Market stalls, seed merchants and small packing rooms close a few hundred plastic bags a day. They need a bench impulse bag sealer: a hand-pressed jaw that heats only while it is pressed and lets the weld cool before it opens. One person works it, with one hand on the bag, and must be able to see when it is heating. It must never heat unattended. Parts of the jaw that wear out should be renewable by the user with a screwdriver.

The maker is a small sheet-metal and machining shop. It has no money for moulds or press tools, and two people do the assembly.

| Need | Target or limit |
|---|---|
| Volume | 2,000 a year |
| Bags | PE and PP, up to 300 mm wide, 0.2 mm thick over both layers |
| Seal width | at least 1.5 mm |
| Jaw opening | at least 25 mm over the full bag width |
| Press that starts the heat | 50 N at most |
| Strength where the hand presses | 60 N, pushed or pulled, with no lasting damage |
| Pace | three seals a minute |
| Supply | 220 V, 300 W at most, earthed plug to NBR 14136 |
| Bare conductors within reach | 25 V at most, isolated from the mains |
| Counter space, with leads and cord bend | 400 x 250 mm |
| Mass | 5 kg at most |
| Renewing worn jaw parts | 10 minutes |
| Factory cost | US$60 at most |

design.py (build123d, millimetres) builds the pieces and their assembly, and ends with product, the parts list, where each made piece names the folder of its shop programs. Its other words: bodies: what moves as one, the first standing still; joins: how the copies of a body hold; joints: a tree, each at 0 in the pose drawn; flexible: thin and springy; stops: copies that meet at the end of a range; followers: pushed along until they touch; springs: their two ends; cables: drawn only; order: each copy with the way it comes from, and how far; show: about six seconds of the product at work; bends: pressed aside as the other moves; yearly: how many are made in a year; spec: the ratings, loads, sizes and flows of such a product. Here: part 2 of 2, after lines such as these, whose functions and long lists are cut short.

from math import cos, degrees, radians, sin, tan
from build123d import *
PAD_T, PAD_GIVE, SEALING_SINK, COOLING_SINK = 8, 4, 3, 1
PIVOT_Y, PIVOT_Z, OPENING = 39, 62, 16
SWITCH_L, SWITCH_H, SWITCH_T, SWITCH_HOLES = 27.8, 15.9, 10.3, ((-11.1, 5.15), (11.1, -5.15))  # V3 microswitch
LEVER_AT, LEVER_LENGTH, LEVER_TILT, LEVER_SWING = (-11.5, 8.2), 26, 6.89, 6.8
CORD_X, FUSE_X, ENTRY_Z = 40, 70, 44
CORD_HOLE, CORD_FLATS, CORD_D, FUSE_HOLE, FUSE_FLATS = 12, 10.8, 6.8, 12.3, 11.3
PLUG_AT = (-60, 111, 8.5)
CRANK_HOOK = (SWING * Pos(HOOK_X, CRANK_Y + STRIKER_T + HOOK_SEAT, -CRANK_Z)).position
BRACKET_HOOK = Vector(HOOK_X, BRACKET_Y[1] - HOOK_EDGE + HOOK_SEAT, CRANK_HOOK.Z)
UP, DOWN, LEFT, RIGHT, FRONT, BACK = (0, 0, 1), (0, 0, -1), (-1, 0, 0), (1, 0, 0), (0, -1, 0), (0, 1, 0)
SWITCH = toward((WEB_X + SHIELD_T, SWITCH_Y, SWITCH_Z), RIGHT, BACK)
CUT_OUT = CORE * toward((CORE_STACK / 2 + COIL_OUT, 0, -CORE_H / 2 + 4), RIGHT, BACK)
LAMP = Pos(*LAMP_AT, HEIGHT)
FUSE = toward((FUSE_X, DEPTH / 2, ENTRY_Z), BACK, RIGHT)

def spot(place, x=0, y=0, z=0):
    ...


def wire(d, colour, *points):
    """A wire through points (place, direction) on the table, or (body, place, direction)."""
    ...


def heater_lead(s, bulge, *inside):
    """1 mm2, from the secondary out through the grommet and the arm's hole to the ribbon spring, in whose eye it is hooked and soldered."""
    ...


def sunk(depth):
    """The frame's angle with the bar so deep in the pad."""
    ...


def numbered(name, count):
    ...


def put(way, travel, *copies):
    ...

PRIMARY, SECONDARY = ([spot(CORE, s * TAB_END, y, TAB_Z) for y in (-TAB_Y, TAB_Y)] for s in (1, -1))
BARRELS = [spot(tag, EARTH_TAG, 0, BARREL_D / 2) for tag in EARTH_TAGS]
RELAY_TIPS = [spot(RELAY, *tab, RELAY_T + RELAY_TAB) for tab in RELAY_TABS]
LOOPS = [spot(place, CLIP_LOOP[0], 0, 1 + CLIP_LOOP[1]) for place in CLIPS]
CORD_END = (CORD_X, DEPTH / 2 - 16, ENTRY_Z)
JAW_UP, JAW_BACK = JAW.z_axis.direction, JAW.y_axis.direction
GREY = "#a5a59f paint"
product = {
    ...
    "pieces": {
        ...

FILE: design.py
        "Arm": {"folder": "arm", "material": "mild steel S235", "finish": GREY},
        "Heater bar": {"folder": "heater_bar", "material": "mild steel S235", "finish": GREY},
        "Shaft": {"folder": "shaft", "material": "structural steel S355", "finish": "zinc steel"},
        "Drive lever": {"folder": "drive_lever", "material": "mild steel S235", "finish": "zinc steel"},

        "Striker": {"folder": "striker", "material": "structural steel S355", "finish": "zinc steel"},
        "Return spring": {"folder": "return_spring", "material": "spring steel", "finish": "blackened steel"},
        "Switch shield": {"folder": "switch_shield", "material": "PC V0", "finish": "black plastic"},
        "Insulator": {"folder": "insulator", "material": "phenolic laminate", "finish": "#7a4a28 plastic"},
        "Ribbon spring": {"folder": "ribbon_spring", "material": "spring steel", "finish": "tin", "flexible": True},
        "Cover": {"folder": "cover", "material": "stainless steel 430", "finish": "polished stainless steel"},
        "Rear strip": {"folder": "rear_strip", "material": "stainless steel 430", "finish": "polished stainless steel"},
        "Handle": {"bought": "cabinet bow handle, 96 mm centres, 135 long, ABS, silver grey", "material": "abs", "finish": "#7d828b plastic", "grams": 16},
        "Cloth": {"bought": "PTFE glass cloth 0.13, 50 wide, cut from the roll, 260 C", "material": "PTFE", "finish": "#b07c58 plastic", "grams": 4, "flexible": True},
        "Pad facing": {"bought": "adhesive PTFE glass tape 14 x 0.13, 260 C", "material": "PTFE", "finish": "#5c3626 plastic", "grams": 1.2, "flexible": True},
        "Underlay": {"bought": "adhesive PTFE glass tape 5 x 0.13, 260 C", "material": "PTFE", "finish": "#5c3626 plastic", "grams": 0.4, "flexible": True},
        "Heating ribbon": {"bought": "heating ribbon with tinned copper eyelet tabs, nickel-chromium 2 x 0.1, for a 300 mm sealer, 19 V 220 W", "material": "nickel-chromium", "finish": "stainless steel", "grams": 0.6, "flexible": True},
        "Transformer": {"bought": (TRANSFORMER := "isolating transformer 220 V to 19 V, 260 W input at 10% duty, class B"), "material": "steel", "finish": "zinc steel", "grams": 1100},
        "Transformer coil": {"bought": TRANSFORMER, "material": "copper", "finish": "#b9782a plastic", "grams": 300},
        "Thermal cut-out": {"bought": "bimetal thermal cut-out for windings, 110 C, opens when hot, 5 A 250 V, insulated case", "material": "pbt", "finish": "white plastic", "grams": 2},  # it guards the transformer; the hand times the ribbon, within the relay's 3 s
        "Time relay": {"bought": "interval time relay 220 V AC, moulded, 51 x 51 x 31, contact 10 A 250 V, closes when fed, opens after a fixed time of 3 s at most, resets when its feed is cut", "material": "pbt", "finish": "black plastic", "grams": 75},
        "Microswitch": {"bought": (V3 := "lever microswitch V3, lever 26 mm, 16 A 250 V"), "material": "pbt", "finish": "black plastic", "grams": 6.1},  # differential 0.4 at most at the lever's end
        "Microswitch lever": {"bought": V3, "material": "stainless steel 304", "finish": "stainless steel", "grams": 0.62},
        "Indicator lamp": {"bought": (LED := "panel indicator lamp 8 mm, LED with resistor and diode, 24 V AC, red"), "material": "pa6", "finish": "black plastic", "grams": 1.5,
                           "threads": [{"male": True, "d": 8, "pitch": 0.75, "from": [0, 0, 0], "to": [0, 0, -16]}]},
        "Indicator lens": {"bought": LED, "material": "pc", "finish": "#3a1010 plastic", "grams": 0.1},
        "Lamp nut": {"bought": "panel nut M8 x 0.75", "material": "brass", "finish": "nickel", "grams": 0.6, "threads": [{"male": False, "d": 8, "pitch": 0.75, "from": [0, 0, 0], "to": [0, 0, 2]}]},
        "Fuse holder": {"bought": "panel fuse holder with screw cap and fuse 5 x 20, T2 A 250 V", "material": "bakelite", "finish": "black plastic", "grams": 6,
                        "threads": [{"male": True, "d": 12, "pitch": 1, "from": [0, 0, 0], "to": [0, 0, -10]}]},
        "Fuse holder nut": {"bought": "panel nut M12 x 1", "material": "brass", "finish": "nickel", "grams": 1, "threads": [{"male": False, "d": 12, "pitch": 1, "from": [0, 0, 0], "to": [0, 0, 2]}]},
        "Cord grip": {"bought": "snap-in nylon cord grip for a 6.8 mm cord, 120 N", "material": "pa6", "finish": "black plastic", "grams": 1.4},
        "Mains plug": {"bought": "mains plug NBR 14136, 10 A 250 V, earthed, moulded on its cord 3 x 0.75 mm2", "material": "pvc", "finish": "black plastic", "grams": 30},
        "Grommet": {"bought": "rubber grommet for a 5 mm hole, 5 x 3, 1.5 mm panel", "material": "rubber", "finish": "black rubber", "grams": 0.19, "flexible": True},
        "Bush": {"bought": "flanged plain bush 10 x 12 x 7, flange 18, plastic", "material": "filled pa6 with solid lubricant", "finish": "dark grey plastic", "grams": 0.56},
        "Bumper": {"bought": "FOOT 10x3"},
        "Weld stud": (WELD_STUD := {"bought": "weld stud M4 x 10, ISO 13918 PT, steel 4.8, copper plated", "material": "mild steel S235", "finish": "copper plated steel", "grams": 0.88,
                                    "threads": [{"male": True, "d": 4, "pitch": 0.7, "from": [0, 0, 2], "to": [0, 0, 10]}]}),
        "Earth stud": WELD_STUD,
        "Earth terminal": {"bought": "bare crimp ring terminal M4, 0.5-1.5 mm2", "material": "copper, tinned", "finish": "tin", "grams": 0.5},
        "Cable clip": {"bought": "nylon P-clip 3 mm, 10 wide, M4, black", "material": "pa6", "finish": "black plastic", "grams": 0.5, "flexible": True},
        "Drive pin": {"bought": "slotted spring pin ISO 8752 4 x 6, heavy duty, 11.24 kN", "material": "spring steel", "finish": "blackened steel", "grams": 0.4},
        "Shaft circlip": {"bought": "shaft circlip DIN 471 10 x 1, groove 9.6 x 1.1", "material": "spring steel", "finish": "blackened spring steel", "grams": 0.43},
        "Shaft lock washer": {"bought": "spring lock washer M4, DIN 127 B, 4.1 x 7.6 x 0.9", "material": "zinc steel", "finish": "zinc steel", "grams": 0.19},
        "Bar lock washer": {"bought": "spring lock washer M3, DIN 127 B, 3.1 x 6.2 x 0.8", "material": "zinc steel", "finish": "zinc steel", "grams": 0.11},
        "Stud nut": (FLANGE_NUT := {"bought": "serrated flange nut M4, class 8, zinc plated", "material": "steel, class 8", "finish": "zinc steel", "grams": 1.46,
                                    "threads": [{"male": False, "d": 4, "pitch": 0.7, "from": [0, 0, 0], "to": [0, 0, 4.6]}]}),
        "Earth nut": FLANGE_NUT,
        "Cover nut": FLANGE_NUT,
        "Relay nut": FLANGE_NUT,
        "Pan nut": {"bought": "self-clinching nut M3, shank 0.77, for sheet from 0.8", "material": "steel", "finish": "zinc steel", "grams": 0.3,
                    "threads": [{"male": False, "d": 3, "pitch": 0.5, "from": [0, 0, -0.77], "to": [0, 0, 1.5]}]},
        "Earth washer": {"bought": "ISO7089 M4"},
        "Spacer washer": {"bought": "ISO7089 M6"},
        "Striker screw": {"bought": "ISO7045 M4x10"},
        "Earth screw": {"bought": "ISO7045 M4x10"},
        "Cover screw": {"bought": "ISO7045 M4x14"},
        "Relay screw": {"bought": "ISO7045 M4x40"},  # the table's coat is masked under its head, to earth it
        "Switch screw": {"bought": "ISO4762 M3x20"},
        "Switch washer": {"bought": "ISO7089 M3"},
        "Switch nut": {"bought": "ISO10511 M3"},
        "Insulator screw": {"bought": "ISO7045 M3x16"},
        "Leaf screw": {"bought": "TAPPING 2.2x9.5"},
        "Pan screw": {"bought": "ISO7045 M3x6"},
        "Handle screw": {"bought": "TAPPING 2.9x13"},
    },
    "bodies": {
        "table": ["Table-1"],
        "swing": ["Shaft-1", "Drive lever-1", "Drive pin-1", "Shaft circlip-1", "Striker-1", "Earth terminal-4", "Earth screw-2", *numbered("Shaft lock washer", 3),
                  "Heater bar-1", "Underlay-1", "Heating ribbon-1", "Cloth-1", "Cover-1", "Rear strip-1", "Handle-1",
                  *[copy for name in ("Arm", "Striker screw", "Insulator", "Insulator screw", "Bar lock washer", "Ribbon spring", "Leaf screw", "Cover screw", "Cover nut", "Handle screw") for copy in numbered(name, 2)]],
        "switch lever": ["Microswitch lever-1"],
    },
    "joins": [
        *[[copy, "Table-1", "weld"] for copy in (*numbered("Leg", 4), "Switch bracket-1")],  # spot welds
        *[[copy, "Table-1", "weld"] for copy in (*numbered("Weld stud", 6), *numbered("Earth stud", 2))],  # capacitor discharge, no mark on top
        *[[arm, "Heater bar-1", "weld"] for arm in numbered("Arm", 2)],  # MIG fillets, with a bar through both eyes
        ["Drive lever-1", "Shaft-1", "weld"],  # TIG round the shaft's end, in a jig on its flat
        ["Drive pin-1", "Drive lever-1", "press"], ["Drive pin-1", "Arm-2", "press"],  # the pin is 4.4 to 4.6 across before it is driven in
        *[[copy, "Bottom pan-1", "press"] for copy in numbered("Pan nut", 3)],  # clinched
        *[[copy, "Table-1", "press"] for copy in numbered("Bush", 2)],  # sold oversize for an H7 seat; the arms keep them in
        *[[copy, "Table-1", "snap"] for copy in (*numbered("Grommet", 2), "Cord grip-1")],
        ["Shaft circlip-1", "Shaft-1", "snap"],
        ["Pad-1", "Table-1", "glue"], ["Thermal cut-out-1", "Transformer coil-1", "glue"],  # neutral-curing (alkoxy) RTV silicone, non-corrosive to copper and steel
        ["Pad facing-1", "Pad-1", "glue"], ["Underlay-1", "Heater bar-1", "glue"],  # the tapes' own pressure-sensitive silicone adhesive, sold cured: neutral, it gives off no acid
        ["Transformer coil-1", "Transformer-1", "glue"],  # varnished by its maker
        ["Bumper-1", "Switch bracket-1", "glue"],  # self-adhesive
        ["Indicator lens-1", "Indicator lamp-1", "press"],  # one unit as sold
    ],
    "joints": [
        {"name": "press", "type": "hinge", "on": "table", "moves": "swing", "at": [0, PIVOT_Y, PIVOT_Z], "axis": RIGHT, "range": [0, OPENING]},
        {"name": "switch", "type": "hinge", "on": "table", "moves": "switch lever", "at": spot(SWITCH, *LEVER_AT, SWITCH_T / 2), "axis": LEFT, "range": [0, LEVER_SWING]},
    ],
    "stops": [{"joint": "press", "at": 0, "between": ["Striker-1", "Bumper-1"]}, {"joint": "press", "at": OPENING, "between": ["Cloth-1", "Pad facing-1"]}],
    "bends": [["Pad facing-1", nose] for nose in ("Cloth-1", "Heater bar-1")],  # it sinks with the sponge
    "followers": [{"joint": "switch", "between": ["Microswitch lever-1", "Striker-1"], "toward": -1}],
    "springs": [{"copy": "Return spring-1", "from": ["table", BRACKET_HOOK], "to": ["swing", CRANK_HOOK]}],

    "cables": [  # the ends on tabs are soldered and sleeved
        heater_lead(-1, 12, (SECONDARY[1], LEFT)),
        heater_lead(1, 22, (SECONDARY[0], LEFT), ((-70, -42, 46), FRONT), ((-50, -55, 52), RIGHT), ((20, -56, 62), RIGHT), (LOOPS[0] - Vector(6, 0), RIGHT),
                    (LOOPS[0] + Vector(50, 0), RIGHT), ((138, -35, 73), BACK)),
        *[wire(1.3, colour, (tab, (-1, 0, 1)), (spot(LAMP, 12 + 3 * y, -30, -32), BACK), (spot(LAMP, 0, y, -21), UP)) for colour, tab, y in zip(("red", "black"), SECONDARY, (-2, 2))],
        {**wire(CORD_D, "black", (spot(Pos(*PLUG_AT), 20), RIGHT), ((15, 116, 5), RIGHT), ((CORD_X, 117, 30), UP), ((CORD_X, 106, ENTRY_Z), FRONT), (CORD_END, FRONT)), "finish": "black rubber"},
        wire(2.2, "brown", (CORD_END, FRONT), ((50, 58, ENTRY_Z), RIGHT), (spot(FUSE, -3, 0, -33), BACK)),  # live, to the fuse
        wire(2.2, "brown", (spot(FUSE, 3, 0, -33), FRONT), ((64, 36, 46), FRONT), (LOOPS[1] + Vector(0, 6), FRONT), (LOOPS[1] - Vector(0, 6), FRONT), ((74, -48, 48), DOWN),
             ((93, -58, 31), RIGHT), (spot(SWITCH, -9, -SWITCH_H / 2 - 7, SWITCH_T / 2), BACK)),  # fuse to common
        wire(2.2, "brown", (spot(SWITCH, SWITCH_L / 2 + 8, -1.5, SWITCH_T / 2), BACK), ((92, 4, 45), LEFT), ((35, 12, 58), LEFT), ((10, 40, 48), (-1, 1, 0)), (RELAY_TIPS[1], UP)),  # normally open to the relay's supply
        wire(2.2, "brown", (RELAY_TIPS[1], (-1, 0, -1)), ((-40, 64.6, 32), (-2, -1, 0)), (RELAY_TIPS[3], UP)),  # supply to the relay's common
        wire(2.2, "brown", (RELAY_TIPS[0], DOWN), ((4, 30, 42), RIGHT), (spot(CUT_OUT, 14, 2, 2), FRONT)),  # the relay's normally open to cut-out
        wire(1.6, "brown", (spot(CUT_OUT, 14, -2, 2), BACK), ((27, 3, 52), FRONT), ((32, -18, 47), FRONT), (PRIMARY[0], LEFT)),  # cut-out to primary
        wire(2.2, "blue", (CORD_END, FRONT), ((38, 20, 38), FRONT), (PRIMARY[1], LEFT)),  # neutral
        wire(2.2, "blue", (PRIMARY[1], (1, 0, -1)), ((27, 14, 31), BACK), ((8, 50, 30), (-1, 1, 0)), (RELAY_TIPS[2], UP)),  # neutral, on to the relay
        wire(2.2, "green", (CORD_END, FRONT), ((26, 64, 34), (-1, -1, 0)), ((16, 52, 46), UP), ((30, 60, 70), (0, 1, 1)),
             (BARRELS[0], LEFT)),  # earth, to the table, in a loop that comes taut last if the cord slips
        wire(2.2, "green", (BARRELS[1], RIGHT), ((76, 8, 69), DOWN), ("swing", BARRELS[3], JAW_BACK)),  # earth, past the plastic bushes to the swing frame
        wire(2.2, "green", (BARRELS[2], FRONT), ((50, -20, 68), FRONT), ((48, -44, 52), DOWN), ((52, -22, 38), BACK), ((56, 12, 40), BACK), ((54, 24, 31), DOWN),
             ((50, 6, 25), FRONT), (BARRELS[4], FRONT)),  # earth, to the pan, with slack to lay the pan aside
    ],
    "order": [  # both weldments are powder coated, and the spindle is plated, before anything is fitted to them
        {"put": ["Table-1"]},
        put(DOWN, 90, *numbered("Weld stud", 6), *numbered("Earth stud", 2)), put(DOWN, 90, *numbered("Leg", 4), "Switch bracket-1"),
        put(LEFT, 20, "Bush-1", "Grommet-1"), put(RIGHT, 20, "Bush-2", "Grommet-2"),
        put(UP, 30, "Indicator lamp-1", "Indicator lens-1"), put(DOWN, 90, "Lamp nut-1", "Bumper-1"),
        put(UP, 20, "Pad-1"), put(UP, 20, "Pad facing-1"),
        put(DOWN, 90, "Switch shield-1"),
        put(DOWN, 90, "Microswitch-1", "Microswitch lever-1"),
        {"put": numbered("Switch screw", 2), "path": [[24, 0, 0], [0, 0, -70]]},
        *[{"put": numbered(name, 2), "path": [[-12, 0, 0], [0, 0, -70]]} for name in ("Switch washer", "Switch nut")],

        put(DOWN, 90, *numbered("Spacer washer", 4)), put(DOWN, 90, "Transformer-1", "Transformer coil-1"), put(RIGHT, 10, "Thermal cut-out-1"),
        put(DOWN, 90, *numbered("Earth terminal", 2), *numbered("Cable clip", 2)), put(DOWN, 90, "Earth terminal-3", "Earth washer-1"),
        put(DOWN, 90, *numbered("Stud nut", 6), *numbered("Earth nut", 2)),
        put(DOWN, 90, "Time relay-1"), put(UP, 50, "Relay screw-1"), put(DOWN, 90, "Relay nut-1"),
        put(BACK, 50, "Fuse holder-1", "Cord grip-1"), {"put": ["Fuse holder nut-1"], "path": [[0, -40, 0], [0, 0, -70]]},
        {"group": "frame", "steps": [
            {"put": ["Heater bar-1"]}, put(JAW_BACK, 20, *numbered("Arm", 2)),
            *[put(way, 40, f"{name}-{n}") for name in ("Insulator", "Bar lock washer", "Insulator screw", "Ribbon spring", "Leaf screw") for n, way in ((1, LEFT), (2, RIGHT))],
            put(-JAW_UP, 20, "Underlay-1"), put(-JAW_UP, 30, "Heating ribbon-1"),  # hooked on with a leaf pressed in
            put(-JAW_UP, 45, "Cloth-1"),  # it lies loose until the cover clamps it
        ]},
        {"group": "spindle", "steps": [{"put": ["Shaft-1"]}, put(RIGHT, 20, "Drive lever-1"), put(RIGHT, 20, "Drive pin-1")]},  # the pin is pressed in flush, over a hollow anvil
        put(UP, 90, "@frame"), put(RIGHT, 330, "@spindle"),  # the last 3 mm squeeze the pin into the arm, whose tail is backed below the skirt
        put(LEFT, 10, "Shaft circlip-1"),
        {"put": ["Striker-1"], "path": [-JAW_UP * 3, [20, 0, 0], [0, 0, -80]]}, put(-JAW_UP, 70, "Earth terminal-4"),
        put(-JAW_UP, 70, *numbered("Shaft lock washer", 3)), put(-JAW_UP, 70, *numbered("Striker screw", 2), "Earth screw-2"),
        put(DOWN, 50, "Return spring-1"),  # hooked into the bracket, then stretched over the tongue
        {"group": "cover", "steps": [{"put": ["Cover-1"]}, put(JAW_UP, 20, "Handle-1"), put(-JAW_UP, 45, *numbered("Handle screw", 2))]},
        put(JAW_UP, 40, "@cover"), {"put": ["Rear strip-1"], "path": [JAW_BACK * 12, JAW_UP * 80]},
        put(-JAW_BACK, 30, *numbered("Cover screw", 2)), put(JAW_BACK, 20, *numbered("Cover nut", 2)),
        {"group": "pan", "steps": [{"put": ["Bottom pan-1"]}, put(DOWN, 20, "Pan nut-1"), put(FRONT, 20, "Pan nut-2", "Pan nut-3"),
                                   put(DOWN, 20, "Earth screw-1"), put(UP, 20, "Earth terminal-5"), put(UP, 20, "Earth nut-3")]},
        put(DOWN, 90, "@pan"), put(BACK, 20, "Pan screw-2", "Pan screw-3"), put(UP, 15, "Pan screw-1"),
        put(BACK, 50, "Mains plug-1"),
    ],
    "show": [{"move": {"press": sunk(SEALING_SINK)}, "seconds": 1.2}, {"light": True, "seconds": 1.5},  # press hard to heat
             {"move": {"press": sunk(COOLING_SINK)}, "seconds": 0.3}, {"light": False, "seconds": 2}, {"move": {"press": 0}, "seconds": 1}],  # ease off to cool, then lift
    "spec": {"volts": 220, "watts": 260, "hot": {"Heating ribbon-1": 250}, "loads": [{"joint": "press", "newtons": 60}]},  # hot for 1.5 s in 15, not steadily
}
